Hand-over after the visit to the regional rescue authority

They want a folding quadcopter that delivers medicines and small equipment and also flies patrols. They buy by public tender and we should plan for 200 a year. It is a premium product: price counts, but less than hours in service. Crews must be able to change a damaged arm, motor or blade at the vehicle with hand tools, and few kinds of spares score points.

It carries 5 kg. Their flat cargo carrier hangs on four M4 screws, 106 mm apart across and 92 mm along, and takes up to 1 A at battery voltage.

They keep their 12-cell packs: 108 x 196 x 102 mm, 3.66 kg, 44.4 V (50.4 V full), 22 Ah. Each has a handle on top, a plug in its underside, 44 mm lengthwise from the middle, and gives power only while an enable loop in that plug is closed. Packs must be changed without tools and with the aircraft dead. A remote stop is required.

Targets:
- 60 minutes in the air without load, 30 with it.
- 8.5 kg with the pack, without load.
- 920 mm between diagonal rotors, for their marked landing boxes.
- Folded, with propellers on, into a locker 420 x 470 x 310 mm.
- A static test with 118 N upward at both rotors of one side.
- Fully loaded landings at 1.5 m/s on concrete.
- Flight in rain.

For patrols it needs a steadied daylight and thermal camera that looks 80 degrees to either side, and from straight down to 25 degrees above level, and stays level in a 25 degree bank. It also needs distance measurement ahead and below, a lamp and a loudspeaker. Position and heading must hold beside steel masts.

# The design

**What the lift has to be**

I add up the masses first, as estimates: four motor pods 1.88 kg, propellers 0.40, arms 1.04, frame 0.71, shells 0.47, landing gear 0.51, electronics and equipment 0.70. That is 5.71 kg, or 9.37 kg with the pack and 14.4 kg loaded. The 8.5 kg target is already in trouble, so every rotor must be sized for 3.6 kg in hover, not 3.4.

**Four large rotors inside 920 mm**

Rotors at x = ±333 mm in front, ±339 mm behind and y = ±314 mm are 920 mm apart diagonally. The closest pair is 628 mm apart. A 22 inch propeller (559 mm) leaves 69 mm between tips; a 24 inch one would leave 18 mm.

Six rotors would survive a motor failure. On the same circle, though, they stand 460 mm apart, which limits them to about 17 inches and 10 % less disc area, and two more arms with pods of the same size add 1.5 kg. I stay with four and accept that a lost motor means a lost aircraft. A parachute with its own battery must catch it, released only in flight by a motor failure, a dead pack or the remote stop, and only after all motors are cut; its mass and least opening height have to be worked out.

A propeller needs about 0.88 N·m at 4,400 rpm to lift 3.55 kg. The motor is rated at 0.9 N·m, so loaded hover uses all of it. Wind and climbs ask for more, so a motor with a higher continuous rating must be found, at a cost in mass. At 5,800 rpm it lifts about 6.1 kg for 1.5 N·m, against a peak of 1.9. Four give 24.4 kg, 1.7 times the loaded weight. Two 688 bearings, 19 mm apart, carry each shaft. The one at the pod's base is held both ways and takes the thrust; a spring preloads the other.

**Arms that fold past each other**

Arms at one height would have to lie side by side when folded. Each side would grow by at least a collar's 43 mm, making 460 mm or more in a 420 mm locker. So the front tubes lie at 222 mm above ground and the rear ones at 143 mm, and they fold over each other.

With all motors upright the rotor planes would be 79 mm apart. Hanging the front motors under their arms brings them to 17 mm. The price is that front and rear pods overlap in height, so the arms fold in order, the rear arm of a side before its front arm.

**A joint that a collar locks**

A lever latch is quick but clamps from one side. I use a union nut: a fluted collar with a 38 x 3 mm square thread, whose 45 degree cone draws the arm's end fitting onto the root's face all round. Four turns free it. A ball plunger in 36 notches keeps it from backing off.

The test puts 118 N x 0.285 m = 34 N·m on that face. In the 28 x 26 mm carbon tube, where it leaves the fitting, the stress is 118 N x 248 mm / 553 mm³ = 53 MPa. To keep the ring-shaped faces, 35.4 x 29.6 mm, closed takes 34 N·m x 8 x 35.4 mm / (35.4² + 29.6²) mm² = 4.5 kN. At a friction of 0.15 that is about 30 N·m on the collar, or 1.4 kN at its rim, far beyond a hand. Seats for a spanner have to be worked out, then tested.

The hinge pin carries little of this. Disc springs draw its taper into a bronze bush with 325 N, for about 3 N·m of friction. Pod and propeller ask 0.57 kg x 9.81 x 0.30 m = 1.7 N·m when the aircraft is carried on its side, so a folded arm stays put.

**A plate box round the pack**

The pack is 39 % of the empty mass, so it sits in the middle and the frame is a box around it. Four level plates of 2 mm phenolic laminate hold the arm roots from above and below. Side plates, bulkheads and cross beams are aluminium 6061-T6. A moulded load-bearing body would save joints, but every change would mean a new mould.

At the root's pegs the test moment is 38 N·m. Over 34 mm between plate centres that is 1.1 kN in each plate. Two 6 mm pegs per plate take it at about 63 MPa.

The pack drops between four corner guides onto a blind-mating socket. The lid is the latch: two tongues enter the front bulkhead, one captive thumb screw holds the rear, and four stops lie 0.6 mm over the pack.

**Landing on concrete**

Rigid legs with 2 mm of give would stop the aircraft at 1.5² / (2 x 0.002) = 560 m/s², or 57 g on average. Instead both legs are one bow of 5 mm aluminium 7075-T6, sliding on four sleeves against cellular polyurethane springs. I estimate 1.6 kN a side over 12 mm on concrete. On ice, where the feet can spread, I estimate 0.92 kN over 18 mm.

The ice case bends the bow most: 920 N x 69 mm / (48 x 5² / 6 mm³) = 317 MPa in its narrow middle. The holes' edges may come near the yield of about 500 MPa. Bends have a 40 mm inside radius, eight thicknesses, so that this temper doesn't crack.

The sleeves are screwed to two sills bolted to the side plates. Four belly rails take the cargo carrier 92 mm above the ground, 1.8 mm below the leg screws' heads, so a carrier up to 130 mm wide seats with the gear on; a wider one would come too near the bow's bends.

**Seeing, measuring, being heard**

The camera hangs on silicone dampers and three direct-drive motors. About 50 g moves, well within 10 mm of the yaw and roll axes, and its weight asks at most 5 mN·m. Those motors are rated at 15. The pitch motor turns only the nearly balanced camera and is rated at 5. In a 25 degree bank, with the camera turned to the side, pitch has to reach 25 + 25 = 50 degrees up and 90 + 25 = 115 down. Stops at +32 and -92 would end it about 7 degrees above level on the low side. So fixed stops stand at ±93 degrees yaw, ±32 roll and -117 to +52 pitch, and keep the leads from winding up.

A compass fails beside steel. Two satellite antennas 309 mm apart give the heading instead. Laser rangers look forward and down; the downward one and the lamp sit at the tail, behind the carrier.

**Power through a hinge**

Each arm carries about 11.5 A in loaded hover, through two 14 AWG leads and a signal lead. At the motors' peak it would carry 31 A, just above the ratings of the arm plugs (30 A) and the pack's socket (120 A for all four). So I set the flight controller's limit to 29 A an arm, or 116 A, which leaves 4 A for the equipment. It holds back all four motors together, since one cut back alone would tip the aircraft; how soon it acts has to be tested. The 6.1 kg of lift stays in reach: 1.5 N·m at 5,800 rpm is 911 W, or 26 A at the 79 % efficiency of loaded hover. The leads run inside root and tube. A heat-set spiral in the tube pays out the 62 mm that folding takes. A latching plug with a cable clamp keeps the pull off the contacts.

Carrier, radio, lamp and loudspeaker each have a fuse. A sealed switch on the tail opens the pack's enable loop. In flight a relay bridges that switch, and the remote stop drops the relay and disarms the motors.

**What 200 a year allows**

Plates are routed or laser cut, with locating holes and seats milled. Arm and motor parts are turned and milled, and one root, end fitting and pod serve all four corners. The two shell halves, nose and gimbal well are moulded in PC-ABS with 1.8 mm walls. They need drafted sides, and the well is separate so that the nose leaves its core. Blades, 800 of each hand a year, are moulded in PA6-GF30. Lid, antenna caps, guides and gimbal arms are printed in PA12, without tools. Frameless motors, controllers, pack, sensors, tubes and connectors are bought.

**Building and repairing**

Equipment and power board go on the floor plate, then the rear beam, roots and deck. Bulkheads, sills and front group follow. The side plates place these before they are screwed down. Leads are plugged in before the battery tray closes over them. Then come shell, nose, gimbal, landing gear, arms and propellers.

A blade comes off with one shoulder screw, a pod with four screws and a plug. An arm then slides off its leads once its collar and pin are out.

**Check against the tender**

The model that follows still lacks the parachute, stronger motors, a lighter frame and collars, a lower camera and a way to tighten the collars fully. Parachute, motors, camera, arm joint, bow, service life and the test of the current limit hold up its release.

- 5 kg: lift met; loaded hover has no spare continuous motor torque.
- Carrier screws and 1 A: met, with M4 threads 106 x 92 mm apart and a 2 A fuse; the carrier's width between the legs is still to be checked with the buyer.
- Fleet pack, changed dead and without tools: met. The guides leave 108.8 x 196.8 mm for its 108 x 196; thumb screw and tail switch are worked by hand.
- Remote stop: provided, to be tested.
- 60 and 30 minutes: missed. 22 Ah / 24 A is 55 minutes, and 22 / 46 is 29, both to an empty pack. At 8.5 kg, 24 A x (8.5 / 9.37)^1.5 = 20.7 A would give 64 minutes, still without a reserve, but lightening won't reach that mass; which times will do with one I must ask the buyer.
- 8.5 kg: missed by 0.9 kg, and by more with the parachute and stronger motors, which also shorten both flight times. Aluminium frame and collars must be lightened and their strength worked out again; the bow has none to spare. A third off the whole frame saves only 0.71 / 3 = 0.24 kg, so the buyer must hear that 8.5 kg is out of reach.
- 920 mm: met.
- Locker: the model fits, 374 x 421 x 280 mm with blades stowed, but room for the parachute is still to be found, and the fold must be checked with the stronger motors.
- 118 N: tube stress is low, 53 MPa where woven carbon bears several hundred along its fibres. Tightened by hand, the joint's faces would part, so it must change first; joint and plates to be tested.
- Landing: to be tested. My forces assume 13.5 kg, and 14.4 kg brings 7 % more energy, parachute and stronger motors more still. With the final mass I must work out the stress at the bow's holes again, and widen the bow there if it yields.
- Rain: sealed motor controllers, filtered vent and floor drains; to be tested.
- Camera angles: met in travel, in level flight and in a 25 degree bank, but missed in view: to the sides the front propellers and the nose's lower edge cut into it above level. On the low side of a 25 degree bank it is worse: the propellers turn 33 mm above the camera and reach 620 mm out from it, 3 degrees up, so they cut in from 25 - 3 = 22 degrees below level. The camera must hang lower, clear of the nose; how far, and how its longer yaw arm stays stiff, has to be worked out. What the propellers and front arms hide I must put to the buyer.
- Rangers, lamp and loudspeaker: fitted.
- Position and heading beside masts: to be tested.
- Field repair with few spares: met with hex keys and a light hammer, since the hinge pin's taper holds itself; blades come in a left and a right version.
- Hours in service: not shown. The fatigue life of blades, bow and arm joints and the life of the bearings have to be worked out before release.
- Price: not costed. Six moulds weigh on 200 a year.

design.py (build123d, millimetres) builds the pieces and their assembly, and ends with product, the parts list, where each made piece names the folder of its shop programs. Its other words: bodies: what moves as one, the first standing still; joins: how the copies of a body hold; joints: a tree, each at 0 in the pose drawn; holds_by: the pair that keeps a setting, or hand, or load; flexible: thin and springy; stops: copies that meet at the end of a range; followers: pushed along until they touch; cables: drawn only; order: each copy with the way it comes from, and how far; show: about six seconds of the product at work; carries: the load of its use; yearly: how many are made in a year; spec: the ratings, loads, sizes and flows of such a product; drives: what moves each axis; tools: tool points with their payload; balances: it walks, flies, swims or balances; tolerances: datums, sizes and fits that matter, by piece. Part 1 of 5:

FILE: design.py
"""Folding-arm delivery quadcopter: 920 mm wheelbase, 22 inch propellers, 12-cell battery. The nose points to -y."""
import math
from functools import cache

from build123d import *


# ---- Axes
FRONT_X, REAR_X, MOTOR_Y = 333, 339, 314
FRONT_Z, REAR_Z = 222, 143              # tube axes
ARM_ANGLE, ARM_L = 30, 295              # from the cross axis; root face to rotor axis
HINGE = (-7, 28)                        # from the middle of the root face
FOLD = 116
PROP_R, PROP_PITCH, PIVOT_R = 279.5, 178, 22.5
YAW_Y, CAMERA_Y, CAMERA_Z = -172, -182, 141

# ---- Screw holes
CLEAR = {1.6: 1.8, 2: 2.4, 2.5: 2.9, 3: 3.4, 4: 4.5}
PITCH = {1.6: 0.35, 2: 0.4, 2.5: 0.45, 3: 0.5, 4: 0.7}
LEAD_IN, M3_WASHER_T, M4_WASHER_T = 0.4, 0.5, 0.8
DOWEL_D, DOWEL_L, DOWEL_SET, DOWEL_SEAT, DOWEL_FIT = 3, 6, 4.2, (2.98, 5), 3.1  # ISO 2338: pressed in so deep, its seat, the hole that it locates
SLOT_RUN = 1                            # between the centres of a locating slot
INSERT_D, INSERT_L, CLINCH_D = 4, 5, 4.2
BROACH_D, BROACH_SHANK, BROACH_BODY_D, BROACH_NUT_H = 4.2, 1.5, 5.6, 1.5  # KF2 nuts and KFE standoffs, M3

# ---- Arm root and knuckle: X along the arm, Y toward the hinge
ROOT_H, ROOT_SEAT_H = 41, 32
ROOT_PLAN = [(0, -21), (0, 35), (-12.4, 35), (-36, 20), (-36, 8), (-27, -21)]
ROOT_CORNER, LUG_R = 2, 7
ROOT_STEP = [(-13, -21), (-24, 28)]     # the frame plates lie behind this line
ROOT_BOLTS, ROOT_TAP = [(-30, 15.5), (-23, -15.5)], 12
ROOT_PEGS, PEG_D, PEG_H, PEG_PLAY = [(-30, 5.5), (-25.5, -6)], 6, 1.9, 0.06  # they aim the arm and carry its moment into the plates
LOCK_D, LOCK_PITCH, LOCK_L = 38, 3, 10  # square thread 38 x 3
LOCK_CORE, LOCK_GROOVE, LOCK_START, LOCK_RELIEF_D, LOCK_RELIEF_L = 35.6, 1.5, 0.2, 35, 3
LOCK_CHAMFER = 1.3                      # to below the core at both ends, so the thread runs out in no fin
ROOT_MOUTH_D, ROOT_BORE_D, SLOT_FLOOR, BORE_CHAMFER, MOUTH_CHAMFER = 28, 24, -14, 1.5, 0.8
TONGUE_H, TONGUE_PLAY, EYE_R, HEEL = 14, 0.1, 6.5, 5.5
TONGUE_IN, TONGUE_OUT, TONGUE_FILLET, TONGUE_ROUND = 6.5, 13, 3.1, 11.5
OBLONG_W, OBLONG_RUN, OBLONG_ANGLE, OBLONG_DEPTH = 10.2, 3.5, 210, 5  # the oblong in each face of the lug
PIN_D, PIN_TAPER, PIN_END_D, PIN_TIP_D, PIN_TAP, BUSH_D, SLEEVE_L = 8, 1 / 8, 6, 5, 6.5, 10, 8
PIN_HEAD_D, PIN_HEAD_H, PIN_KEY_H = 10, 3, 4
DISC_D, DISC_BORE, DISC_T, DISCS, STACK_H = 10, 5.2, 0.5, 5, 2.8  # DIN 2093 A 10 in series: 3.75 free, 325 N as fitted
KNUCKLE_D, KNUCKLE_FLOOR, KNUCKLE_SHOULDER, KNUCKLE_END, SLEEVE_D = 35.8, 13, 37.5, 47, 31
DRAG_GROOVE_X, DRAG_GROOVE_W, DRAG_GROOVE_D, DRAG_CORD = 30, 2, 33.4, 1.5
WAY_D, WAY_Y, KEY_X = 17, -3.2, 22      # cable way and the screw that clocks the tube
TUBE_D, TUBE_BORE, GLUE_GAP = 28, 26, 0.1

# ---- Lock collar
COLLAR_GAP, COLLAR_L, COLLAR_R = 0.6, 43, 21.6
COLLAR_BORE, COLLAR_MOUTH, COLLAR_THREAD_L, COLLAR_RELIEF, COLLAR_RAW_BORE = 35.9, 31.4, 11, 3, 30
COLLAR_THREAD_D, COLLAR_GROOVE, FLANK_GAP, COLLAR_CHAMFER = 38.3, 1.85, 0.03, 1.3
COLLAR_NOSE = [(COLLAR_R + 1, 33), (19, 40.5), (17.8, 40.5), (17.6, COLLAR_L)]
PANELS, VALLEY_R, VALLEY_DEPTH = 6, 12, 0.9
FLUTES, FLUTE_STEP, FLUTE_R, FLUTE_DEPTH = 5, 5.6, 0.8, 0.5
DETENTS, DETENT_R, DETENT_DEPTH = 36, 1.25, 0.4  # in the collar's end, for the catch
CATCH_Y, CATCH_D, CATCH_L, CATCH_FACE, CATCH_BALL, CATCH_STROKE = 20.1, 4, 12, 0.25, 2.4, 0.8  # ball plunger
UNLOCK_TURNS = 4

# ---- Motor pod: Z from the base's flat face toward the propeller, the tube comes from -X
POD_R, BASE_H, BASE_WALL, BASE_FLOOR = 34.5, 23, 1.5, 3
TUBE_Z, SOCKET_D, SOCKET_END, SOCKET_STOP, SOCKET_BLEND = 14, 33, -85, -42, 4
SOCKET_WAY_D, SOCKET_WAY_Z, SOCKET_WAY_L = 13, 12, 10.2
POD_SOCKET, ARM_PLUG, PLUG_DEPTH = (16, 32), (14, 30), 10  # diameter and length
PLUG_BARB_Z, PLUG_BARB, PLUG_NUT = 7.5, 0.45, (12, 7)  # the arm plug's latch and its cable clamp
EAR = [(SOCKET_END, 6), (SOCKET_END, 0), (-82, -10), (-64, -10), (-55, 6)]
EAR_W, EAR_FOOT_W, EAR_ROUND, EAR_SCREWS, EAR_SCREW_Z, EAR_SEAT = 10, 24, 4, (-78, -68), -4.8, 4
SLIT_W, SLIT_R, SLIT_END = 1.5, 20, (-70, -17)
RIB_H, RIB_OUT, RIB_FROM, RIB_SHIFT, CLOCK_X = 6, 1.2, -69, 2, -66
RIM_CHAMFER, RIM_SWEEP, COVER_R, COVER_SEAM = 1.5, 294, 31, 0.4
RING_RADII, RING_W, RING_DEPTH, DIMPLE_D = (6.5, 11, 15.5), 3, 1.5, 5
LENS_X, LENS_L, LENS_W = 25, 20, 8
POST_Z, POST_BOLT_R, BOSS_R, POCKET_CORNER = 20, 28, 3.5, 3.5
ESC_Z, ESC_BOLT_Y, ESC_R, PAD_T = 8, 14, 23, 1
POST_TAP, ESC_TAP = 7, 4
SEAL_W, SEAL_D, SEAL_CORD = 1.3, 64.4, 1
SEAL_LEAD_L, SEAL_LEAD_ANGLE = 0.8, 20  # ISO 3601-2 lead-in at the cup's mouth, which opens wider than the free ring
POST_D, POST_FOOT_D, POST_TOP, POST_BORE = 22, 33, 46, 14
PHASE_HOLE, PHASE_PIN_D, PHASE_PIN_R, PHASE_PIN_Z, PHASE_SOCKET_Z = (0, -24, 12), 3, 2.7, 11, 18  # three plug pins under the stator
BEARING_D, BEARING_OD, BEARING_W, BEARING_RING, BEARING_Z = 8, 16, 5, 10.6, (22, 41)  # 688
CLIP_GROOVE, CLIP_T, CLIP_BORE, PRELOAD_GAP, PRELOAD_BORE = (16.6, 0.9), 0.8, 13.8, 0.8, 13
STATOR_D, STATOR_Z, STATOR_H, SLOTS, POLES = 60, 31, 10, 24, 28
STATOR_BOLT_R, STATOR_TAP = 14, 7
MAGNET_OD, MAGNET_ID, MAGNET_Z, MAGNET_H = 66, 60.8, 30, 12
BELL_R, BELL_Z, BELL_EDGE, BELL_CEILING, BELL_TOP, BELL_SEAT_R = 34.4, 24, 51.5, 48.5, 53, 14
BELL_GROOVES, BELL_GROOVE_W, BELL_GROOVE_DEPTH = (25.2, 27, 28.8, 49.4), 0.8, 0.3
PILOT_D, PILOT_H, SHAFT_HEX, SHAFT_HEAD, SHAFT_STEP, SHAFT_TOP, SHAFT_TAP = 12, 1.5, 6, 1.5, 51, 54, 10
SPACER_D, SHIELD_GAP, DRAIN_D, DRAIN_R = 10.4, 0.5, 2.5, 30

# ---- Propeller
HUB_L, HUB_W, HUB_TIP_W, HUB_T, HUB_BLOCK_L, HUB_BOLT_R, CAP_T = 68, 21, 11, 5, 22, 10, 2.5
WASHER_T, BLADE_T, BLADE_ROOT_R, BLADE_EDGE, PIVOT_D = 1, 6, 11, 0.8, 5
BLADE_BUSH_D, PIVOT_SINK, PIVOT_HEAD = 9, 1.5, (9, 2)  # the bolt's shoulder lies in both the hub and the cap
PIVOT_POSITION = 0.025                  # zone of each pivot hole in hub and cap, so that any cap takes both bolts on any hub
SHIM_T, SPRING_D, SPRING_T, SPRING_GAP = 0.5, 14, 0.25, 0.5  # a curved spring on a shim gives each blade its friction
HUB_H = HUB_T + WASHER_T + BLADE_T + SHIM_T + SPRING_GAP
BLADE_Z = BELL_TOP + HUB_T + WASHER_T + BLADE_T / 2
# radius, leading edge, trailing edge, thickness, share of the full twist
BLADE_NECK = [(36, BLADE_ROOT_R, -BLADE_ROOT_R, BLADE_T, 0), (48, 14, -19, 5, 0.55), (61, 16, -27, 4, 0.85)]
BLADE_SPAN = [BLADE_NECK[-1], (100, 18.5, -22, 3.5, 1), (142, 19, -17.5, 3, 1), (184, 18, -14, 2.6, 1),
              (226, 16, -11.5, 2.2, 1), (268, 12.5, -10.5, 1.7, 1)]
BLADE_TIP = [BLADE_SPAN[-1], (PROP_R, 7.5, -10, 1.4, 1)]
CAMBER = 0.03

# ---- Frame
PLATE_T, FLOOR_Z, BEAM_T, BEAM_L = 2, 125, 6, 114
HULL_Z = FLOOR_Z + PLATE_T
TOP_Z = FRONT_Z + ROOT_SEAT_H / 2
BEAM_Y, BULKHEAD_Y, SIDE_END, SIDE_GAP = 123, (-98, 106), 127, 0.3
BEAM_BOLT_X, BEAM_END_Z, BEAM_TAP, BULKHEAD_TAP = (-48, -24, 24, 48), (-4.5, 4.5), 7, 10
BEAM_DOWEL_X, BEAM_DOWEL_Z = (-36, 36), (-12, 12)
BEAM_WINDOW, BEAM_WAY_D = (38, 20, 6), 16
SIDE_WINDOWS = [(-61, 189, 56, 74, 12), (4, 189, 50, 74, 12), (69, 189, 56, 74, 12)]
BULKHEAD_RIM, BULKHEAD_SIDE_Z, BULKHEAD_FOOT_X, BULKHEAD_DOWEL_X, BULKHEAD_TOP_X = 9, (22, 62, 100), 30, (-38, 38), 30
SILL_L, SILL_H, SILL_SCREWS, SILL_PITCH = 140, 10, 6, 22
HASP_W, HASP_TOP, HASP_SLOT_X, HASP_SLOT_Z = 48, 263.5, (7, 19), (252.5, 260)  # on each bulkhead, for the lid's tongues and its screw
TRAY_T, TRAY_Z, TRAY_L, TRAY_LIP, TRAY_BEND, TRAY_BOLT_Y, TRAY_BOLT_DROP = 1.2, 154, 180, 15, 1.5, (-60, 68), 9
BATTERY, BATTERY_Y, BATTERY_CORNER, BATTERY_LEAD_IN = (108, 196, 102), 4, 6, (3, 8, 16)
GRIP_Y, GRIP_WELL, GRIP_BAR = 14, (76, 84, 26), (28, 6)
GUIDE, GUIDE_PLAY, GUIDE_RAMP = (7, 8, 110), 0.4, (1.6, 10)
SHELL_BOLTS = [(64, -70), (64.5, 85), (-64, -70), (-64.5, 85)]
NOSE_BOLTS = [(63.5, -108), (-63.5, -108)]
FLOOR_DRAINS = [(s * x, y) for s in (1, -1) for x, y in ((40, -88), (40, 97), (34, 190))]
BOARD, BOARD_Y, BOARD_Z, BOARD_BOLTS = (94, 104, 1.6), 32, HULL_Z + 6, [(x, y) for x in (-43, 43) for y in (-25, 25)]
TAIL_L = 2                              # soldered leads are clipped to this under the board: 4 off the floor, 2.3 off a screw head
BOARD_CORNER, SOCKET_SIZE, SOCKET_BLADES = 3, (34, 12), (-13, -8, 8, 13)
SOCKET_PINS, SOCKET_PIN_D = [(x, y) for y in (-1.5, 1.5) for x in (-3, 0, 3)], 1  # two for data, two for each side of the enable loop
SOCKET_Y, SOCKET_EAR_X, SOCKET_EAR, SOCKET_RISE, SOCKET_PLAY = 48, 22, (8, 2), 11, 1  # the battery's socket
CONTACT, BLADE_SLOT, PLUG_L, XT60_PITCH, SMALL_PLUG_L = (1.2, 7, 10), (7.4, 1.5), 15.6, 7.2, 7
PLUG_X, PILOT_PLUG, GIMBAL_PLUG = 38, 0, 14  # along the board's front edge
PAYLOAD_PLUG, LAMP_PLUG, SWITCH_PLUG, SPEAKER_PLUG, RADIO_PLUG = -24, -12, 0, 12, 24  # along its rear edge
PILOT_Y, PILOT_SIZE, PILOT_PAD, PORT = -60, (46, 36, 14), 4, 5  # flight controller and the pitch of its sockets
SPEAKER_Y, SPEAKER_R, SPEAKER_H, SPEAKER_BOLT = 68, 45, 15, 30  # its screws lie on the centre line, under no soldered lead
LAMP_AT, LAMP_D, LAMP_BOLT = (15, 182), 20, 14  # lamp and ranger look down from the tail, behind the cargo box
DOWN_AT, RANGER_Y = (-15, 182), -192
PAYLOAD_AT, PAYLOAD_D, PAYLOAD_BOLT = (0, 146), 12, 11  # the payload's socket
RANGER, RANGER_Z, RANGER_BOLT = (20.5, 14, 26), 220, 6
RADIO_AT, RADIO, RTK_AT, RTK, UNIT_BOLT = (0, 172), (56, 36, 22), (0, 140), (44, 20, 30), 16
AERIAL_Y, AERIAL_Z, AERIAL, AERIAL_JACK = 12, 192, (50, 14, 1.5), (22, -8)  # inside each flank, 180 from both satellite antennas
SWITCH_AT, SWITCH_D, SWITCH_HOLE, SWITCH_L, SWITCH_STROKE = (34, 131), 16, 16.25, 26, 2  # on the tail, reached from above the rotors
SWITCH_BODY_D, SWITCH_PLUG_L, SWITCH_BLADES, SWITCH_BLADE, SWITCH_CATCH = 14, 9, (-2, 2), (0.8, 2.8, 4), 3
JACK_D, JACK_H, JACK_GROOVE, COAX_PLUG, RTK_JACK_X = 5, 5, (4.2, 1, 2.5), (7, 12), 9  # snap-on coaxial jacks and plugs
NOSE_JACK_Y, JACK_THREAD, JACK_NUT, JACK_BACK = -109, (6, 0.75, 5), (8, 2), 8  # the front antenna's jack, on a tongue of the shelf

# ---- Landing gear
RAIL_W, RAIL_T, RAIL_H, RAIL_POST, RAIL_TAP = 8, 8, 33, (10, 18), 10
RAIL_X, CARGO_RUN, SILL_RUN = (BEAM_L - RAIL_W) / 2, 46, 64  # from the battery's middle to a cargo thread and to a rail's inner screw
LEG_T, LEG_W, LEG_WAIST, LEG_FOOT_W, LEG_WAIST_V = 5, 34, 24, 42, (46, 66)
LEG_BEND = 8 * LEG_T                    # inside radius of hips and knees: the least for 7075-T6 of this thickness to EN 485-2
LEG_FORK = [(-11, 27), (11, 27), (0, 46)]
KNEE_Z, KNEE_W, KNEE_ANGLE = 74, 30, 9
BRIDGE_W, BRIDGE_X = (48, 68), (15, 42)  # in the middle and under the springs
HIP_SEAT_ANGLE = 15                     # so much of each hip keeps the bridge's width, under the springs
LEG_SPOT_D, LEG_SPOT_R = 16, 0.5        # spot faces for the bushes' flanges, level with the bridge's underside
LEG_BOLT_Y, LEG_MOUNT_D, LEG_MOUNT_HOLE, LEG_MOUNT_T, LEG_WASHER_D, LEG_WASHER_T = 23, 14, 9, 1.5, 12, 1
LEG_SLEEVE_D, LEG_SLEEVE_L, LEG_SPRING_D, LEG_SEAT_T = 7, 30, 22, 2
SKID_X, LEG_LEAN, SKID_T, SKID_H, SKID_LAP, SKID_BOLT_Y = 129.5, 23, 8, 24, 18, 14
SKID_PLAN = [(-108, 0), (107, 0), (128, 9), (130, SKID_H), (-124, SKID_H), (-151, 43), (-159, 43), (-159, 25), (-148, 12)]
SKID_GROOVE, SKID_GROOVE_V, SKID_GROOVE_W, SKID_GROOVE_DEPTH = (-124, 120), 13, 9, 1

# ---- Shell
WALL, SEAM_Y, SEAM_GAP, DRAFT = 1.8, -96, 0.3, math.tan(math.radians(0.8))
INSIDE_R = WALL / 2                     # where two moulded walls meet
NOSE_Y, TAIL_Y, CREASE_Z, SHOULDER_Z, SHOULDER_IN = -212.5, 208, 221, 285, 9
HULL_Y = (-210, -203, -192.5, -178.5, -157, -125, -60, 30, 110, 150, 180, 198, 206)
HULL = {HULL_Z - 4: (18, 36, 48, 57, 63, 66, 69, 70, 71, 69, 59, 40, 18),  # half widths
        158: (20, 39, 52, 62, 69, 73, 76, 76, 74, 71, 60, 40, 18),
        192: (21, 40, 54, 65, 73, 77, 80, 79, 74, 70, 59, 40, 18),
        CREASE_Z: (21, 40, 54, 66, 74, 78, 79.3, 77, 71, 67, 57, 39, 18)}
ROOF = [(-221, 225), (-211, 232.5), (-188, 247.5), (-166, 257.5), (-139, 266), (-100, 271.5), (-55, 274), (0, 274), (60, 272), (120, 268.5)]
TAIL = [(100, 246), (140, 242.8), (175, 238), (216, 229)]
OUTLET_Y, OUTLET_Z, REAR_NOTCH, BOSS_H = (152, 158, 164, 170), (186, 212), (128.7, 178.6), 5
NOTCH_Y, TONGUE_Y, NOTCH_DRAFT = -185, -129.8, math.tan(math.radians(0.6))  # the gap round the front roots tapers
CROWN_R, STEP_Y = 380, 111.5
CHIN = [(NOSE_Y, 194), (-126, HULL_Z)]
RECESS_Y, RECESS, RECESS_BACK, RECESS_WAIST, RECESS_TOP = -162.5, (41.5, 46), -120.6, 160, 194
VENT_W, VENT_Y, VENT_Z, VENT_H, VENT_SLOTS, VENT_BAR, FILTER_T = 73, -186, 241.5, 4, 11, 1.6, 4
PANEL_DEPTH, PANEL = 0.6, [(37, -100), (37, -180), (45, -181), (55, -171), (61, -150), (63, -125), (62, -100)]
LID_W, LID_T, LID_DEPTH, BAY_W, LID_SLIDE = (122, 114), 2, 4.6, 111, 6
SPINE_W, SPINE_RISE, SPINE_LIP, CHANNEL_W, CHANNEL_DEPTH = 41, 1.5, (4, 2), (16, 23), 3
LID_SCREW_Z, LID_BOSS, LID_INSERT, KNOB = 258, (11, 11), (5, 4), (18, 7)  # diameter and length
LID_PAD, LID_STOP_GAP, LID_STOP_L = (36, 150, 10), 0.6, 10
CAP_R, CAP_H, CAP_AT, CAP_BOLT_R = 23, 25, [(-142, 255), (167, 243)], 18.5
ANTENNA_D, ANTENNA_H, COAX_HOLE, WELL_R, SEAT_T = 28, 18, 7, 23.6, 2
WELL_FOOT_R = 0.5                       # as round as the gap to the cap allows

# ---- Gimbal
MOUNT_Z, GIMBAL_T, MOUNT_BOLT = 188.5, 1.5, (31, -164)
DAMPERS, DAMPER_D, DAMPER_H, DAMPER_NECK = [(x, y) for x in (-18, 18) for y in (-15, 15)], 10, 10, 5
CRADLE_Z = MOUNT_Z - DAMPER_H - GIMBAL_T
DSUB_FLANGE, DSUB_SHELL, DSUB_BACK, DSUB_BOLT_X, DSUB_GAP = (30.8, 12.5, 1), (16.4, 7.9, 6.2), (19.3, 10.7, 4.5), 12.5, 6.5  # D-sub shell size E
DSUB_Y, DSUB_TAB, DSUB_PIN_L = -145, (36, 22), 5  # on a tab behind the dampers
DSUB_PINS = [(0, 0, 4), *((s * x, y, 1) for s in (1, -1) for x, y in ((5.5, 1.4), (4.1, -1.4)))]  # 5W1 layout: x, y and diameter
PAN_MOTOR, TILT_MOTOR = (24, 12, 7), (18, 10, 5.5)  # diameter, length, bolt radius
HOLLOW_D, ARM_T, ARM_W, ROLL_Y = 4, 3, 9, -148
DRUM_R, DRUM_X, DRUM_WALL, DRUM_FLOOR_X, TILT_X = 12.4, (-21, 14), 1.4, 8, 20.5
FACE_X, FACE, FACE_OUT, WINDOWS, THERMAL = -6.5, (23, 15), 13.5, [(-12.5, 5), (-2, 6)], (7, 5)
YAW_RANGE, ROLL_RANGE, PITCH_RANGE = 93, 32, (-117, 52)  # to the stops, which keep the leads from winding up
STOP_R, STOP_W, STOP_HALF, PITCH_STOP = (12.8, 16.4), 4, 8, (9.7, 11, 2.8)

# ---- Leads: diameter, finish and angle round their bundle
ARM_LEADS, ARM_BUNDLE_R = [(3.5, "red rubber", 210), (3.5, "black rubber", 330), (2, "grey rubber", 90)], 2.6
COIL_X, COIL_R, COIL_TURNS = (92, 195), 10.5, 4  # a heat-set spiral in each tube pays out the 62 mm that folding takes, and draws them back
BRAID_D, BRAID_L = 10, 80               # sleeve over the leads, from the cross beam to so far inside the knuckle: folded, 18 mm stay in. Its ends are shrunk onto the leads

BELOW = (Align.CENTER, Align.CENTER, Align.MAX)
ABOVE = (Align.CENTER, Align.CENTER, Align.MIN)


def turned(point, angle):
    c, s = math.cos(math.radians(angle)), math.sin(math.radians(angle))
    return point[0] * c - point[1] * s, point[0] * s + point[1] * c


def both_sides(half):
    """A closed outline from its right half."""
    return [*half, *((-x, y) for x, y in reversed(half) if x)]


def outline(points, plane=Plane.XY, corner=0, grow=0):
    with BuildSketch(plane) as sketch:
        Polygon(*points, align=None)
        if grow:
            offset(amount=grow, kind=Kind.INTERSECTION)
        if corner:
            fillet(sketch.vertices(), corner)
    return sketch.sketch


def lathed(profile):
    """A solid of revolution about Z from (radius, z) points."""
    with BuildPart() as part:
        revolve(outline(profile, Plane.XZ), Axis.Z)
    return part.part


def rod(d, start, way, length):
    return Solid.make_cylinder(d / 2, length, Plane(start, z_dir=way))


def block(x, y, z):
    return Solid.make_box(x[1] - x[0], y[1] - y[0], z[1] - z[0], Plane((x[0], y[0], z[0])))


def prism(points, z0, z1, corner=0, grow=0):
    return Solid.extrude(outline(points, Plane.XY.offset(z0), corner, grow).face(), (0, 0, z1 - z0))


def square_groove(r0, r1, z, width, turns):
    """A right-hand square groove about Z, turn by turn; it crosses +X between z and z + width."""
    section = outline([(r0, z), (r1, z), (r1, z + width), (r0, z + width)], Plane.XZ).face()
    turn = Solid.sweep(section, Wire([Edge.make_helix(LOCK_PITCH, LOCK_PITCH, (r0 + r1) / 2, (0, 0, z))]), is_frenet=True)
    return [Pos(0, 0, k * LOCK_PITCH) * turn for k in turns]


def tapped(d, start, way, depth):
    """A blind thread and the tap drill's hole beyond it."""
    return [rod(d, start, way, depth), rod(d - PITCH[d], start, way, depth + 3 * PITCH[d])]


def dowel_seat(start, way):
    return rod(DOWEL_SEAT[0], start, way, DOWEL_SEAT[1])


def sector(radii, angles, z):
    """Part of a ring about Z."""
    return Solid.revolve(outline([(radii[0], z[0]), (radii[1], z[0]), (radii[1], z[1]), (radii[0], z[1])], Plane.XZ).face(), angles[1] - angles[0], Axis.Z).rotate(Axis.Z, angles[0])


# The four arms: front right, front left, rear left, rear right
SIDES = [(1, -1), (-1, -1), (-1, 1), (1, 1)]


def arm_planes(sx, sy):
    """The root's and the pod's frames. The hinge faces the middle of the body; front pods hang upside down."""
    out = Vector(sx * math.cos(math.radians(ARM_ANGLE)), sy * math.sin(math.radians(ARM_ANGLE)), 0)
    motor = Vector(sx * (FRONT_X if sy < 0 else REAR_X), sy * MOTOR_Y, FRONT_Z if sy < 0 else REAR_Z)
    return (Plane(motor - out * ARM_L, x_dir=out, z_dir=(0, 0, -sx * sy)),
            Plane(motor - Vector(0, 0, sy * TUBE_Z), x_dir=out, z_dir=(0, 0, sy)))


ROOTS, PODS = zip(*(arm_planes(*side) for side in SIDES))


def in_plan(arm, points):
    return [tuple(ROOTS[arm].from_local_coords(p))[:2] for p in points]


# ================================================================ Arms

def root_plan():
    with BuildSketch() as plan:
        Polygon(*ROOT_PLAN, align=None)
        fillet([v for v in plan.vertices() if v.X < -1], ROOT_CORNER)
        fillet(plan.vertices().group_by(Axis.X)[-1].sort_by(Axis.Y)[-1], LUG_R)
    return plan.sketch


def make_root():
    """Pegged and bolted between two frame plates; carries the hinge pin and the collar's thread. Both faces are alike, so it fits all four corners."""
    (x0, y0), (x1, y1) = ROOT_STEP
    behind = [(2 * x0 - x1, 2 * y0 - y1), (2 * x1 - x0, 2 * y1 - y0), (-60, 2 * y1 - y0), (-60, 2 * y0 - y1)]
    r, bore, mouth, slot = LOCK_D / 2, ROOT_BORE_D / 2, ROOT_MOUTH_D / 2, TONGUE_H / 2 + TONGUE_PLAY
    peg_r, c = (PEG_D - PEG_PLAY) / 2, LOCK_CHAMFER
    peg = lathed([(0, 0), (peg_r, 0), (peg_r, PEG_H - LEAD_IN), (peg_r - LEAD_IN, PEG_H), (0, PEG_H)])
    with BuildPart() as stub:
        add(lathed([(0, LOCK_RELIEF_L), (r - c, LOCK_RELIEF_L), (r, LOCK_RELIEF_L + c), (r, LOCK_L - c), (r - c, LOCK_L), (0, LOCK_L)]).rotate(Axis.Z, 100))
        for turn in square_groove(LOCK_CORE / 2, r + 0.5, LOCK_START, LOCK_GROOVE, range(-1, 4)):
            add(turn, mode=Mode.SUBTRACT)
    with BuildPart() as part:
        extrude(root_plan(), ROOT_H / 2, both=True)
        add([prism(behind, ROOT_SEAT_H / 2, ROOT_H), prism(behind, -ROOT_H, -ROOT_SEAT_H / 2)], mode=Mode.SUBTRACT)
        add([rod(LOCK_RELIEF_D, (0, 0, 0), (1, 0, 0), LOCK_RELIEF_L), Plane.YZ * stub.part])
        revolve(outline([(-40, 0), (-40, bore), (SLOT_FLOOR - BORE_CHAMFER, bore), (SLOT_FLOOR, bore + BORE_CHAMFER), (SLOT_FLOOR, mouth),
                         (LOCK_L - MOUTH_CHAMFER, mouth), (LOCK_L + 1, mouth + MOUTH_CHAMFER + 1), (LOCK_L + 1, 0)]), Axis.X, mode=Mode.SUBTRACT)
        add(block((SLOT_FLOOR, 20), (0, 40), (-slot, slot)), mode=Mode.SUBTRACT)
        add(rod(PIN_D, (*HINGE, -ROOT_H), (0, 0, 1), 2 * ROOT_H), mode=Mode.SUBTRACT)
        for up in (1, -1):
            with BuildSketch(Plane.XY.offset(up * ROOT_H / 2)):
                with Locations(Vector(HINGE) + turned((OBLONG_RUN / 2, 0), OBLONG_ANGLE)):
                    SlotCenterToCenter(OBLONG_RUN, OBLONG_W, rotation=OBLONG_ANGLE)
            extrude(amount=-up * OBLONG_DEPTH, mode=Mode.SUBTRACT)
            add([Plane((*place, up * ROOT_SEAT_H / 2), z_dir=(0, 0, up)) * peg for place in ROOT_PEGS])
            add([rod(4, (*bolt, up * ROOT_SEAT_H / 2), (0, 0, -up), ROOT_TAP) for bolt in ROOT_BOLTS], mode=Mode.SUBTRACT)
        add([rod(4 - PITCH[4], (*bolt, -ROOT_H), (0, 0, 1), 2 * ROOT_H) for bolt in ROOT_BOLTS], mode=Mode.SUBTRACT)
    return part.part


CONE_L = (KNUCKLE_D - SLEEVE_D) / 2


def make_knuckle():
    """Bonded on the tube. The collar's cone centres it and draws its face onto the root; its heel stops the folded arm, whose leads lie round its tongue."""
    hx, hy = HINGE
    heel = [tuple(h + v for h, v in zip(HINGE, turned((SLOT_FLOOR - hx, along), -FOLD))) for along in (0, HEEL)]
    r, sleeve, groove, c, f, back = KNUCKLE_D / 2, SLEEVE_D / 2, DRAG_GROOVE_D / 2, LEAD_IN, TONGUE_FILLET, hx - EYE_R
    with BuildPart() as part:
        revolve(outline([(LOCK_L, 0), (LOCK_L, r), (DRAG_GROOVE_X, r), (DRAG_GROOVE_X, groove), (DRAG_GROOVE_X + DRAG_GROOVE_W, groove),
                         (DRAG_GROOVE_X + DRAG_GROOVE_W, r), (KNUCKLE_SHOULDER - CONE_L, r), (KNUCKLE_SHOULDER, sleeve), (KNUCKLE_END - c, sleeve),
                         (KNUCKLE_END, sleeve - c), (KNUCKLE_END, TUBE_D / 2 + GLUE_GAP + c), (KNUCKLE_END - c, TUBE_D / 2 + GLUE_GAP),
                         (KNUCKLE_FLOOR, TUBE_D / 2 + GLUE_GAP), (KNUCKLE_FLOOR, 0)]), Axis.X)
        with BuildSketch():
            with BuildLine():
                Polyline((LOCK_L, TONGUE_OUT + f), (LOCK_L, TONGUE_IN), (back + TONGUE_ROUND, TONGUE_IN))
                RadiusArc((back + TONGUE_ROUND, TONGUE_IN), (back, TONGUE_IN + TONGUE_ROUND), TONGUE_ROUND)
                Line((back, TONGUE_IN + TONGUE_ROUND), (back, hy))
                RadiusArc((back, hy), (hx, hy + EYE_R), EYE_R)
                Polyline((hx, hy + EYE_R), *heel, (hx + EYE_R, hy - 3), (hx + EYE_R, TONGUE_OUT + f))
                RadiusArc((hx + EYE_R, TONGUE_OUT + f), (hx + EYE_R + f, TONGUE_OUT), -f)
                Line((hx + EYE_R + f, TONGUE_OUT), (LOCK_L - f, TONGUE_OUT))
                RadiusArc((LOCK_L - f, TONGUE_OUT), (LOCK_L, TONGUE_OUT + f), -f)
            make_face()
        extrude(amount=TONGUE_H / 2, both=True)
        add([rod(BUSH_D, (*HINGE, -TONGUE_H), (0, 0, 1), 2 * TONGUE_H), rod(WAY_D, (LOCK_L - 1, WAY_Y, 0), (1, 0, 0), 6),
             rod(3, (KEY_X, 0, 0), (0, 0, 1), r + 1), rod(CATCH_D, (back - 1, CATCH_Y, 0), (1, 0, 0), 2 * EYE_R + 2)], mode=Mode.SUBTRACT)
    return part.part


def sleeve_profile(bore, outside, length, c=0.2):
    return [(bore / 2, 0), (outside / 2 - c, 0), (outside / 2, c), (outside / 2, length - c), (outside / 2 - c, length), (bore / 2, length)]


# The hinge is a friction taper, heights from the middle of the root: the disc springs draw the pin up into the bush.
# 325 N on a 1:8 taper give 20 N m x friction, so 3 N m at 0.15; a folded arm's weight asks 1.7 N m at most.
BUSH_Z, OBLONG_Z = (-TONGUE_H / 2, TONGUE_H / 2 + TONGUE_PLAY), ROOT_H / 2 - OBLONG_DEPTH
TAPER = [((PIN_D - 0.05 - PIN_TAPER * (z - BUSH_Z[0])) / 2, z) for z in BUSH_Z]
BUSH = [TAPER[0], *((r, z + BUSH_Z[0]) for r, z in sleeve_profile(0, BUSH_D + 0.04, BUSH_Z[1] - BUSH_Z[0], 0.3)[1:-1]), TAPER[1]]
PIN_TOP, PIN_KEY_Z = OBLONG_Z + STACK_H, -ROOT_H / 2 + PIN_KEY_H
PIN_SHANK = [(PIN_D / 2 - 0.015, PIN_KEY_Z), (PIN_D / 2 - 0.015, BUSH_Z[0] - 0.16), (PIN_END_D / 2 + 0.14, BUSH_Z[0] + (PIN_D - PIN_END_D - 0.33) / PIN_TAPER),
             (PIN_END_D / 2 - 0.015, BUSH_Z[1] - 0.5), (PIN_END_D / 2 - 0.015, OBLONG_Z - 0.8), (PIN_TIP_D / 2, OBLONG_Z - 0.4), (PIN_TIP_D / 2, PIN_TOP)]
PIN_HEAD = [(PIN_HEAD_D / 2 - 1.5, -ROOT_H / 2 - PIN_HEAD_H), (PIN_HEAD_D / 2, 1.5 - ROOT_H / 2 - PIN_HEAD_H), (PIN_HEAD_D / 2, -ROOT_H / 2)]


def make_hinge_bush():
    return lathed(BUSH)


def make_hinge_pin():
    """Its oblong head lies in the lug's recess and fits only at its far end, so the pin can't turn but follows the springs."""
    with BuildPart() as part:
        add(lathed([(0, PIN_HEAD[0][1]), *PIN_HEAD, *PIN_SHANK, (0, PIN_TOP)]))
        with BuildSketch(Plane.XY.offset(-ROOT_H / 2)):
            Circle(PIN_HEAD_D / 2)
            with Locations((OBLONG_RUN - 0.15, 0)):
                Circle(OBLONG_W / 2 - 0.03)
            make_hull()
        extrude(amount=PIN_KEY_H)
        add(tapped(3, (0, 0, PIN_TOP), (0, 0, -1), PIN_TAP), mode=Mode.SUBTRACT)
    return part.part


def make_hinge_spring():  # drawn 0.2 into the washer that it presses on
    rise = (STACK_H + 0.2) / DISCS
    with BuildPart() as part:
        for k in range(DISCS):
            outer, inner = (k * rise + (rise - DISC_T) * high for high in (k % 2, 1 - k % 2))
            lap = 0.03 * (k < DISCS - 1)
            add(lathed([(DISC_BORE / 2, inner), (DISC_D / 2, outer), (DISC_D / 2, outer + DISC_T + lap), (DISC_BORE / 2, inner + DISC_T + lap)]))
    return part.part


CATCH_AT = COLLAR_GAP + DETENT_DEPTH - CATCH_BALL / 2  # middle of the ball, as it lies in a notch


def make_catch():  # its nose points to +Z
    with BuildPart() as part:
        Cylinder(CATCH_D / 2, CATCH_L, align=BELOW)
        Cylinder(CATCH_BALL / 2 + 0.03, 4, align=BELOW, mode=Mode.SUBTRACT)
        with BuildSketch(Plane.XY.offset(-CATCH_L)):
            RegularPolygon(1, 6, major_radius=False)
        extrude(amount=2, mode=Mode.SUBTRACT)
    return part.part


def make_catch_ball():
    with BuildPart() as part:
        Sphere(CATCH_BALL / 2)
    return part.part


COLLAR_CONE = [(d / 2, KNUCKLE_SHOULDER - COLLAR_GAP - (d - SLEEVE_D) / 2) for d in (COLLAR_BORE, COLLAR_MOUTH)]
COLLAR_START = LOCK_START + LOCK_GROOVE - FLANK_GAP - COLLAR_GAP


def collar_section():  # extruded, so the flutes run out at both ends
    with BuildSketch() as section:
        Circle(COLLAR_R)
        with PolarLocations(COLLAR_R - VALLEY_DEPTH + VALLEY_R, PANELS, 180 / PANELS):
            Circle(VALLEY_R, mode=Mode.SUBTRACT)
        for k in range(FLUTES):
            with PolarLocations(COLLAR_R - FLUTE_DEPTH + FLUTE_R, PANELS, (k - FLUTES // 2) * FLUTE_STEP):
                Circle(FLUTE_R, mode=Mode.SUBTRACT)
    return section.sketch


def make_collar():
    """A union nut that stays on the arm: its cone draws the knuckle onto the root, and the catch drops into the notches in its end."""
    bore, root, end, c = COLLAR_BORE / 2, COLLAR_THREAD_D / 2, COLLAR_THREAD_L + COLLAR_RELIEF, COLLAR_CHAMFER
    with BuildPart() as nut:
        add(lathed([(bore, c), (bore + c, 0), (root + 1, 0), (root + 1, COLLAR_THREAD_L), (bore + c, COLLAR_THREAD_L), (bore, COLLAR_THREAD_L - c)]).rotate(Axis.Z, 100))
        for turn in square_groove(bore - 0.5, root, COLLAR_START, COLLAR_GROOVE, range(-2, 4)):
            add(turn, mode=Mode.SUBTRACT)
    with BuildPart() as part:
        extrude(collar_section(), COLLAR_L)
        add(lathed([(COLLAR_R + 1, 0), *COLLAR_NOSE, (COLLAR_MOUTH / 2, COLLAR_L), *COLLAR_CONE[::-1],
                    (bore, end + c), (bore + c, end), (bore + c, COLLAR_THREAD_L), (root + 1, COLLAR_THREAD_L), (root + 1, 0)]), mode=Mode.INTERSECT)
        add(nut.part)
        add([rod(2 * DETENT_R, (bore, 0, DETENT_DEPTH - DETENT_R), (1, 0, 0), 5).rotate(Axis.Z, 360 * k / DETENTS) for k in range(DETENTS)], mode=Mode.SUBTRACT)
    return part.part


TUBE_L = ARM_L + SOCKET_STOP - KNUCKLE_FLOOR


def make_arm_tube():
    with BuildPart() as part:
        add(rod(TUBE_D, (0, 0, 0), (1, 0, 0), TUBE_L))
        add([rod(TUBE_BORE, (0, 0, 0), (1, 0, 0), TUBE_L), rod(3.1, (KEY_X - KNUCKLE_FLOOR, 0, 0), (0, 0, 1), TUBE_D),
             rod(2.6, (ARM_L + CLOCK_X - KNUCKLE_FLOOR, -TUBE_D, 0), (0, 1, 0), 2 * TUBE_D)], mode=Mode.SUBTRACT)
    return part.part


# ================================================================ Motor pods

POST_BOLTS = [turned((POST_BOLT_R, 0), 45 + 90 * k) for k in range(4)]
HUB_BOLTS = [turned((HUB_BOLT_R, 0), 45 + 90 * k) for k in range(4)]
STATOR_BOLTS = [turned((STATOR_BOLT_R, 0), 120 * k) for k in range(3)]
DRAINS = [(0, s * DRAIN_R) for s in (1, -1)]
CUP_R = POD_R - BASE_WALL
POCKET_R, CUP_MOUTH_R = CUP_R - 0.3, CUP_R + SEAL_LEAD_L * math.tan(math.radians(SEAL_LEAD_ANGLE))
RIB_Y = SOCKET_D / 2 + RIB_OUT
RIM_R, RIM_Z = POD_R + 0.5, RIM_CHAMFER + 0.5  # the apex of the rim's chamfer
PHASE_PINS = [(PHASE_HOLE[0] + x, PHASE_HOLE[1] + y) for x, y in (turned((PHASE_PIN_R, 0), 90 + 120 * k) for k in range(3))]


def pod_base_outside():
    """Cup, socket, clamp ear and side ribs as one solid."""
    with BuildPart() as part:
        add([rod(2 * POD_R, (0, 0, -15), (0, 0, 1), 60), rod(SOCKET_D, (SOCKET_END, 0, TUBE_Z), (1, 0, 0), -SOCKET_END)])
        fillet([e for e in part.edges() if e.geom_type not in (GeomType.LINE, GeomType.CIRCLE)], SOCKET_BLEND)
        add([lathed([(0, BASE_H), (POD_R + 0.5, BASE_H), (POD_R + 30.5, BASE_H + 30), (0, BASE_H + 30)]),
             lathed([(0, 0), (POD_R + 0.5, 0), (POD_R + 40.5, -10), (POD_R + 40.5, -20), (0, -20)])], mode=Mode.SUBTRACT)
        with BuildSketch(Plane.XZ, mode=Mode.PRIVATE) as ear:
            Polygon(*EAR, align=None)
            fillet(ear.vertices().group_by(Axis.Y)[0], EAR_ROUND)
        flanks = outline(both_sides([(EAR_W / 2, EAR[2][1]), (EAR_FOOT_W / 2, EAR[0][1])]), Plane.YZ)
        add(extrude(ear.sketch, EAR_FOOT_W, both=True, mode=Mode.PRIVATE) & extrude(flanks, -SOCKET_END + 1, both=True, mode=Mode.PRIVATE))
        with BuildSketch(Plane.XY.offset(TUBE_Z)) as rib:
            with Locations((-RIB_SHIFT, 0)):
                Circle(POD_R + RIB_OUT - RIB_SHIFT)
            half = [(0, RIB_Y), (RIB_FROM, RIB_Y), (RIB_FROM - 8, SOCKET_D / 2 - 1)]
            Polygon(*half, *((x, -y) for x, y in reversed(half)), align=None)
            fillet(rib.vertices().filter_by_position(Axis.X, -POD_R, -POD_R / 2), 2 * SOCKET_BLEND)
        extrude(amount=RIB_H / 2, both=True)
    return part.part

def make_pod_base():
    """Holds the speed controller, carries the motor and clamps the tube."""
    with BuildPart() as part:
        add(pod_base_outside())
        with BuildSketch(Plane.XY.offset(BASE_FLOOR)) as pocket:
            Circle(POCKET_R)
            with PolarLocations(POST_BOLT_R + 5, 4, 45):
                SlotCenterToCenter(10, 2 * BOSS_R, mode=Mode.SUBTRACT)
            fillet([v for v in pocket.vertices() if abs(math.hypot(v.X, v.Y) - POCKET_R) < 0.01 and abs(v.Y) > 1], POCKET_CORNER)
        extrude(amount=BASE_H, mode=Mode.SUBTRACT)
        add(lathed([(0, POST_Z), (CUP_R, POST_Z), (CUP_R, BASE_H - SEAL_LEAD_L), (CUP_MOUTH_R, BASE_H), (0, BASE_H)]), mode=Mode.SUBTRACT)
        add([rod(2 * BOSS_R, (0, s * ESC_BOLT_Y, 1), (0, 0, 1), ESC_Z - 1) for s in (1, -1)])
        with BuildSketch():
            for r in reversed(RING_RADII):
                Circle(r + RING_W / 2)
                Circle(r - RING_W / 2, mode=Mode.SUBTRACT)
            Circle(DIMPLE_D / 2)
        extrude(amount=RING_DEPTH, mode=Mode.SUBTRACT)
        add(lathed([(COVER_R - COVER_SEAM, 0), (COVER_R + COVER_SEAM, 0), (COVER_R, COVER_SEAM)]), mode=Mode.SUBTRACT)
        with BuildSketch(Plane.XZ.rotated((0, 0, -RIM_SWEEP / 2))):
            Polygon((RIM_R, RIM_Z), (RIM_R - RIM_Z - 1, -1), (RIM_R + 1, -1), align=None)
        revolve(axis=Axis.Z, revolution_arc=RIM_SWEEP, mode=Mode.SUBTRACT)
        with Locations(*((*turned((RIM_R, 0), s * RIM_SWEEP / 2), RIM_Z) for s in (1, -1))):  # the chamfer runs out beside the socket
            Cone(RIM_Z + 1, 0, RIM_Z + 1, align=BELOW, mode=Mode.SUBTRACT)
        with BuildSketch():
            with Locations((LENS_X, 0)):
                RectangleRounded(LENS_W, LENS_L, 3)
        extrude(amount=BASE_FLOOR, mode=Mode.SUBTRACT)
        with BuildSketch(Plane.XZ):
            with Locations((SLIT_END[0] - 20, SLIT_END[1])):
                SlotCenterToCenter(40, 2 * SLIT_R)
        extrude(amount=SLIT_W / 2, both=True, mode=Mode.SUBTRACT)
        add([rod(TUBE_D + 0.05, (SOCKET_STOP, 0, TUBE_Z), (-1, 0, 0), 50), rod(SOCKET_WAY_D, (-25, 0, SOCKET_WAY_Z), (-1, 0, 0), 20),
             rod(2.5, (CLOCK_X, -30, TUBE_Z), (0, 1, 0), 60)], mode=Mode.SUBTRACT)
        for x in EAR_SCREWS:
            add([rod(3, (x, 0, EAR_SCREW_Z), (0, -1, 0), EAR_W), rod(CLEAR[3], (x, 0, EAR_SCREW_Z), (0, 1, 0), EAR_W),
                 rod(6, (x, EAR_SEAT, EAR_SCREW_Z), (0, 1, 0), EAR_W)], mode=Mode.SUBTRACT)
        for bolt in POST_BOLTS:
            add(tapped(3, (*bolt, POST_Z), (0, 0, -1), POST_TAP), mode=Mode.SUBTRACT)
        for s in (1, -1):
            add(tapped(2, (0, s * ESC_BOLT_Y, ESC_Z), (0, 0, -1), ESC_TAP), mode=Mode.SUBTRACT)
    return part.part


def make_lamp_lens():
    with BuildPart() as part:
        with BuildSketch():
            RectangleRounded(LENS_W - 0.3, LENS_L - 0.3, 2.9)
        extrude(amount=-BASE_FLOOR - 0.6)
        chamfer(part.edges().group_by(Axis.Z)[0], 0.5)
        with BuildSketch():
            RectangleRounded(LENS_W + 2, LENS_L + 2, 4)
        extrude(amount=1)
    return part.part


SEAL_Z = (POST_Z + BASE_H - SEAL_W) / 2
POST_OUTSIDE = [(CUP_R - 0.35, POST_Z), (CUP_R - 0.05, POST_Z + 0.3), (CUP_R - 0.05, BASE_H), (POST_FOOT_D / 2, BASE_H), (POST_FOOT_D / 2, STATOR_Z),
                (POST_D / 2 - 0.02, STATOR_Z), (POST_D / 2 - 0.02, POST_TOP - LEAD_IN), (POST_D / 2 - 0.02 - LEAD_IN, POST_TOP)]
# The lower bearing is held both ways, between a shoulder and a snap ring. The upper one slides in its seat, on a spring that preloads the pair.
SEAT_R, SLIDING_R, SPRING_SEAT_Z = (BEARING_OD - 0.01) / 2, (BEARING_OD + 0.02) / 2, BEARING_Z[1] - PRELOAD_GAP  # M7 and G7
POST_UPPER_SEAT = [(SLIDING_R + 0.3, POST_TOP), (SLIDING_R, POST_TOP - 0.3), (SLIDING_R, SPRING_SEAT_Z), (POST_BORE / 2, SPRING_SEAT_Z)]
POST_LOWER_SEAT = [(POST_BORE / 2, BEARING_Z[0] + BEARING_W), (SEAT_R, BEARING_Z[0] + BEARING_W), (SEAT_R, POST_Z + 0.3), (SEAT_R + 0.3, POST_Z)]


def make_stator_post():  # closes the base, carries the stator and both bearings
    with BuildPart() as part:
        add(lathed(POST_OUTSIDE + POST_UPPER_SEAT + POST_LOWER_SEAT))
        add(rod(CLIP_GROOVE[0], (0, 0, BEARING_Z[0]), (0, 0, -1), CLIP_GROOVE[1]), mode=Mode.SUBTRACT)
        add(lathed([(SEAL_D / 2, SEAL_Z), (POD_R, SEAL_Z), (POD_R, SEAL_Z + SEAL_W), (SEAL_D / 2, SEAL_Z + SEAL_W)]), mode=Mode.SUBTRACT)
        add([rod(d, (x, y, POST_Z), (0, 0, 1), BASE_H - POST_Z) for x, y, d in [PHASE_HOLE, *((*b, CLEAR[3]) for b in POST_BOLTS)]], mode=Mode.SUBTRACT)
        for bolt in STATOR_BOLTS:
            add(tapped(2.5, (*bolt, STATOR_Z), (0, 0, -1), STATOR_TAP), mode=Mode.SUBTRACT)
    return part.part


def make_bearing_clip():
    with BuildPart() as part:
        add(ring(CLIP_BORE, CLIP_GROOVE[0], -CLIP_T, 0))
        Box(CLIP_BORE, 4, 2 * CLIP_T, align=(Align.MIN, Align.CENTER, Align.CENTER), mode=Mode.SUBTRACT)
    return part.part


BELL_OUTSIDE = [(BELL_R, BELL_Z), (BELL_R, BELL_EDGE - 0.8), (BELL_R - 0.8, BELL_EDGE), (BELL_SEAT_R + 0.5, BELL_TOP - 0.5), (BELL_SEAT_R, BELL_TOP), (PILOT_D / 2 - 0.02, BELL_TOP),
                (PILOT_D / 2 - 0.02, BELL_TOP + PILOT_H - 0.3), (PILOT_D / 2 - 0.32, BELL_TOP + PILOT_H)]
BELL_BORE = [(BEARING_D / 2, SHAFT_STEP + 0.5), (BEARING_D / 2, BELL_CEILING + 0.3), (BEARING_D / 2 + 0.3, BELL_CEILING)]
BELL_INSIDE = [(MAGNET_OD / 2 - 1, BELL_CEILING), (MAGNET_OD / 2 - 1, MAGNET_Z + MAGNET_H), (MAGNET_OD / 2, MAGNET_Z + MAGNET_H),
               (MAGNET_OD / 2, BELL_Z + 0.3), (MAGNET_OD / 2 + 0.3, BELL_Z)]


def make_bell():
    with BuildPart() as part:
        add(lathed([*BELL_OUTSIDE, (0, BELL_TOP + PILOT_H), (0, BELL_BORE[0][1]), *BELL_BORE, *BELL_INSIDE]))
        with BuildSketch(Plane.XY.offset(SHAFT_STEP)):
            RegularPolygon(SHAFT_HEX / 2, 6, major_radius=False)
        extrude(amount=BELL_TOP + PILOT_H - SHAFT_STEP, mode=Mode.SUBTRACT)
        for z in BELL_GROOVES:
            add(lathed([(BELL_R - BELL_GROOVE_DEPTH, z), (BELL_R + 1, z), (BELL_R + 1, z + BELL_GROOVE_W), (BELL_R - BELL_GROOVE_DEPTH, z + BELL_GROOVE_W)]), mode=Mode.SUBTRACT)
        add([rod(3, (*bolt, BELL_TOP), (0, 0, -1), 10) for bolt in HUB_BOLTS], mode=Mode.SUBTRACT)
        add([rod(DRAIN_D, (*drain, BELL_TOP), (0, 0, -1), 10) for drain in DRAINS], mode=Mode.SUBTRACT)  # under the hub; they drain the hanging bells
    return part.part


SHAFT = [(0, BEARING_Z[0] - SHAFT_HEAD), (SPACER_D / 2, BEARING_Z[0] - SHAFT_HEAD), (SPACER_D / 2, BEARING_Z[0]), (BEARING_D / 2, BEARING_Z[0]), (BEARING_D / 2, POST_TOP + 1),
         (BEARING_D / 2 - 0.01, POST_TOP + 1.5), (BEARING_D / 2 - 0.01, SHAFT_STEP - LEAD_IN), (BEARING_D / 2 - LEAD_IN, SHAFT_STEP)]
SHAFT_FLATS = SHAFT_HEX - 0.04
LONG_SPACER = sleeve_profile(BEARING_D + 0.1, SPACER_D, BEARING_Z[1] - BEARING_Z[0] - BEARING_W)
SHORT_SPACER_L = BELL_CEILING - POST_TOP
SHORT_SPACER = [LONG_SPACER[0], (SPACER_D / 2, 0), (SPACER_D / 2, SHIELD_GAP), (BEARING_OD / 2, SHIELD_GAP), (BEARING_OD / 2, SHORT_SPACER_L), (LONG_SPACER[0][0], SHORT_SPACER_L)]


def make_rotor_shaft():  # its head and the bell's screw clamp both inner rings; its hexagon keys it to the bell
    with BuildPart() as part:
        add(lathed([*SHAFT, (0, SHAFT_STEP)]))
        with BuildSketch(Plane.XY.offset(SHAFT_STEP)):
            RegularPolygon(SHAFT_FLATS / 2, 6, major_radius=False)
        extrude(amount=SHAFT_TOP - SHAFT_STEP)
        add(tapped(4, (0, 0, SHAFT_TOP), (0, 0, -1), SHAFT_TAP), mode=Mode.SUBTRACT)
    return part.part


def make_long_spacer():
    return lathed(LONG_SPACER)


def make_short_spacer():  # its flange seats the bell and shields the upper bearing
    return lathed(SHORT_SPACER)


def make_stator():  # wound stack; its three pins plug into the controller as it slides onto the post, and out as it is lifted off
    with BuildPart() as part:
        with BuildSketch():
            Circle(STATOR_D / 2)
            Circle(STATOR_D / 2 - 1.2, mode=Mode.SUBTRACT)
            with PolarLocations(STATOR_D / 2, SLOTS, 180 / SLOTS):
                Rectangle(4, 1.6, mode=Mode.SUBTRACT)
            with PolarLocations(23.5, SLOTS):
                Rectangle(11.5, 2.6)
            Circle(19)
            Circle(POST_D / 2, mode=Mode.SUBTRACT)
            with Locations(*STATOR_BOLTS):
                Circle(CLEAR[2.5] / 2, mode=Mode.SUBTRACT)
            with Locations(*(turned((15, 0), 120 * k + turn) for k in range(3) for turn in (40, 80))):
                Circle(2.3, mode=Mode.SUBTRACT)
        extrude(amount=STATOR_H)
        with BuildSketch(Plane.XY.offset(STATOR_H / 2)):
            with PolarLocations(23.7, SLOTS):
                Trapezoid(6.6, 8, 82, rotation=90)
        extrude(amount=STATOR_H / 2 + 3, both=True)
        add(rod(PHASE_HOLE[2] - 2, (*PHASE_HOLE[:2], -2), (0, 0, -1), 3))
        add([rod(PHASE_PIN_D, (*pin, -4), (0, 0, -1), STATOR_Z - 4 - PHASE_PIN_Z) for pin in PHASE_PINS])
    return part.part


def make_magnet_ring():  # steel back ring with its magnets
    with BuildPart() as part:
        with BuildSketch():
            Circle(MAGNET_OD / 2 - 0.02)
            Circle(MAGNET_ID / 2, mode=Mode.SUBTRACT)
            with PolarLocations(MAGNET_ID / 2, POLES):
                Rectangle(3, 1, mode=Mode.SUBTRACT)
        extrude(amount=MAGNET_H)
    return part.part


def make_speed_controller():  # transistors below, on the thermal pad, and the lamp beside them; capacitors and terminals above
    with BuildPart() as part:
        with BuildSketch():
            Circle(ESC_R)
            with Locations((LENS_X - 2, 0)):
                RectangleRounded(10, 16, 2)
            with Locations(PHASE_HOLE[:2]):
                Circle(PHASE_HOLE[2] / 2)
            with Locations((0, ESC_BOLT_Y), (0, -ESC_BOLT_Y)):
                Circle(CLEAR[2] / 2, mode=Mode.SUBTRACT)
        extrude(amount=1.6)
        with GridLocations(11, 8, 3, 2):
            Box(9, 6, ESC_Z - BASE_FLOOR - PAD_T + 0.2, align=BELOW)
        with Locations((LENS_X, 0, 0)):
            Box(3.5, 8, 1.5, align=BELOW)
        add([rod(8, (3, y, 5.5), (1, 0, 0), 15) for y in (-5, 5)])
        add(block((-14, -8), (-9, 9), (1, 7)))
        add(rod(PHASE_HOLE[2] - 1, (*PHASE_HOLE[:2], 1), (0, 0, 1), PHASE_SOCKET_Z - ESC_Z - 1))
        add([rod(PHASE_PIN_D, (*pin, PHASE_PIN_Z - ESC_Z - 1), (0, 0, 1), 10) for pin in PHASE_PINS], mode=Mode.SUBTRACT)
    return part.part


def make_pod_socket():  # bonded into the cable way; its mouth, toward -Z, is near the open end of the tube's socket
    with BuildPart() as part:
        Cylinder(POD_SOCKET[0] / 2, POD_SOCKET[1], align=BELOW)
        Cylinder(SOCKET_WAY_D / 2 - GLUE_GAP, SOCKET_WAY_L, align=ABOVE)
        add([rod(ARM_PLUG[0] - 2, (0, 0, -POD_SOCKET[1]), (0, 0, 1), PLUG_DEPTH),
             rod(ARM_PLUG[0] - 1, (0, 0, PLUG_BARB_Z - POD_SOCKET[1]), (0, 0, 1), PLUG_DEPTH - PLUG_BARB_Z)], mode=Mode.SUBTRACT)
    return part.part


def make_arm_plug():  # it passes every way from the power board to the tube's end
    """Six barbed fingers latch in the socket's groove until its sleeve is pulled back. Its nut closes a collet on the leads, so the spiral pulls on no contact."""
    (d, length), r = ARM_PLUG, ARM_PLUG[0] / 2 - 1.05
    with BuildPart() as part:
        add(lathed([(r - 0.8, 0), (r, 0), (r, PLUG_BARB_Z), (r + PLUG_BARB, PLUG_BARB_Z), (r - 0.3, PLUG_DEPTH), (r - 0.8, PLUG_DEPTH)]))
        with PolarLocations(r, 6):
            Box(3, 1.5, PLUG_DEPTH, align=ABOVE, mode=Mode.SUBTRACT)
        Cylinder(r - 1.4, PLUG_DEPTH, align=ABOVE)
        Cylinder(d / 2, length - PLUG_DEPTH - PLUG_NUT[1], align=BELOW)
        with BuildSketch(Plane.XY.offset(PLUG_DEPTH - length)):
            RegularPolygon(PLUG_NUT[0] / 2, 6, major_radius=False)
        extrude(amount=PLUG_NUT[1])
    return part.part


def make_thermal_pad():
    with BuildPart() as part:
        Box(33, 16, PAD_T, align=ABOVE)
    return part.part


# ================================================================ Propellers

HUB_PLAN = both_sides([(HUB_L / 2 - 6, -HUB_W / 2), (HUB_L / 2, -HUB_TIP_W / 2), (HUB_L / 2, HUB_TIP_W / 2), (HUB_L / 2 - 6, HUB_W / 2)])


def make_hub():
    with BuildPart() as part:
        extrude(outline(HUB_PLAN, corner=2), HUB_T, dir=(0, 0, 1))
        Box(HUB_BLOCK_L, HUB_W, HUB_H, align=ABOVE)
        Hole(PILOT_D / 2)
        with Locations(*HUB_BOLTS):
            Hole(CLEAR[3] / 2)
        with Locations((PIVOT_R, 0, HUB_T), (-PIVOT_R, 0, HUB_T)):
            CounterBoreHole(2, PIVOT_D / 2, PIVOT_SINK)
    return part.part


def make_hub_cap():
    with BuildPart() as part:
        with BuildSketch():
            add(outline(HUB_PLAN, corner=2))
            SlotOverall(32, 6, mode=Mode.SUBTRACT)
            with Locations(*HUB_BOLTS):
                Circle(CLEAR[3] / 2, mode=Mode.SUBTRACT)
            with GridLocations(2 * PIVOT_R, 0, 2, 1):
                Circle(PIVOT_D / 2, mode=Mode.SUBTRACT)
        extrude(amount=CAP_T, dir=(0, 0, 1))
    return part.part
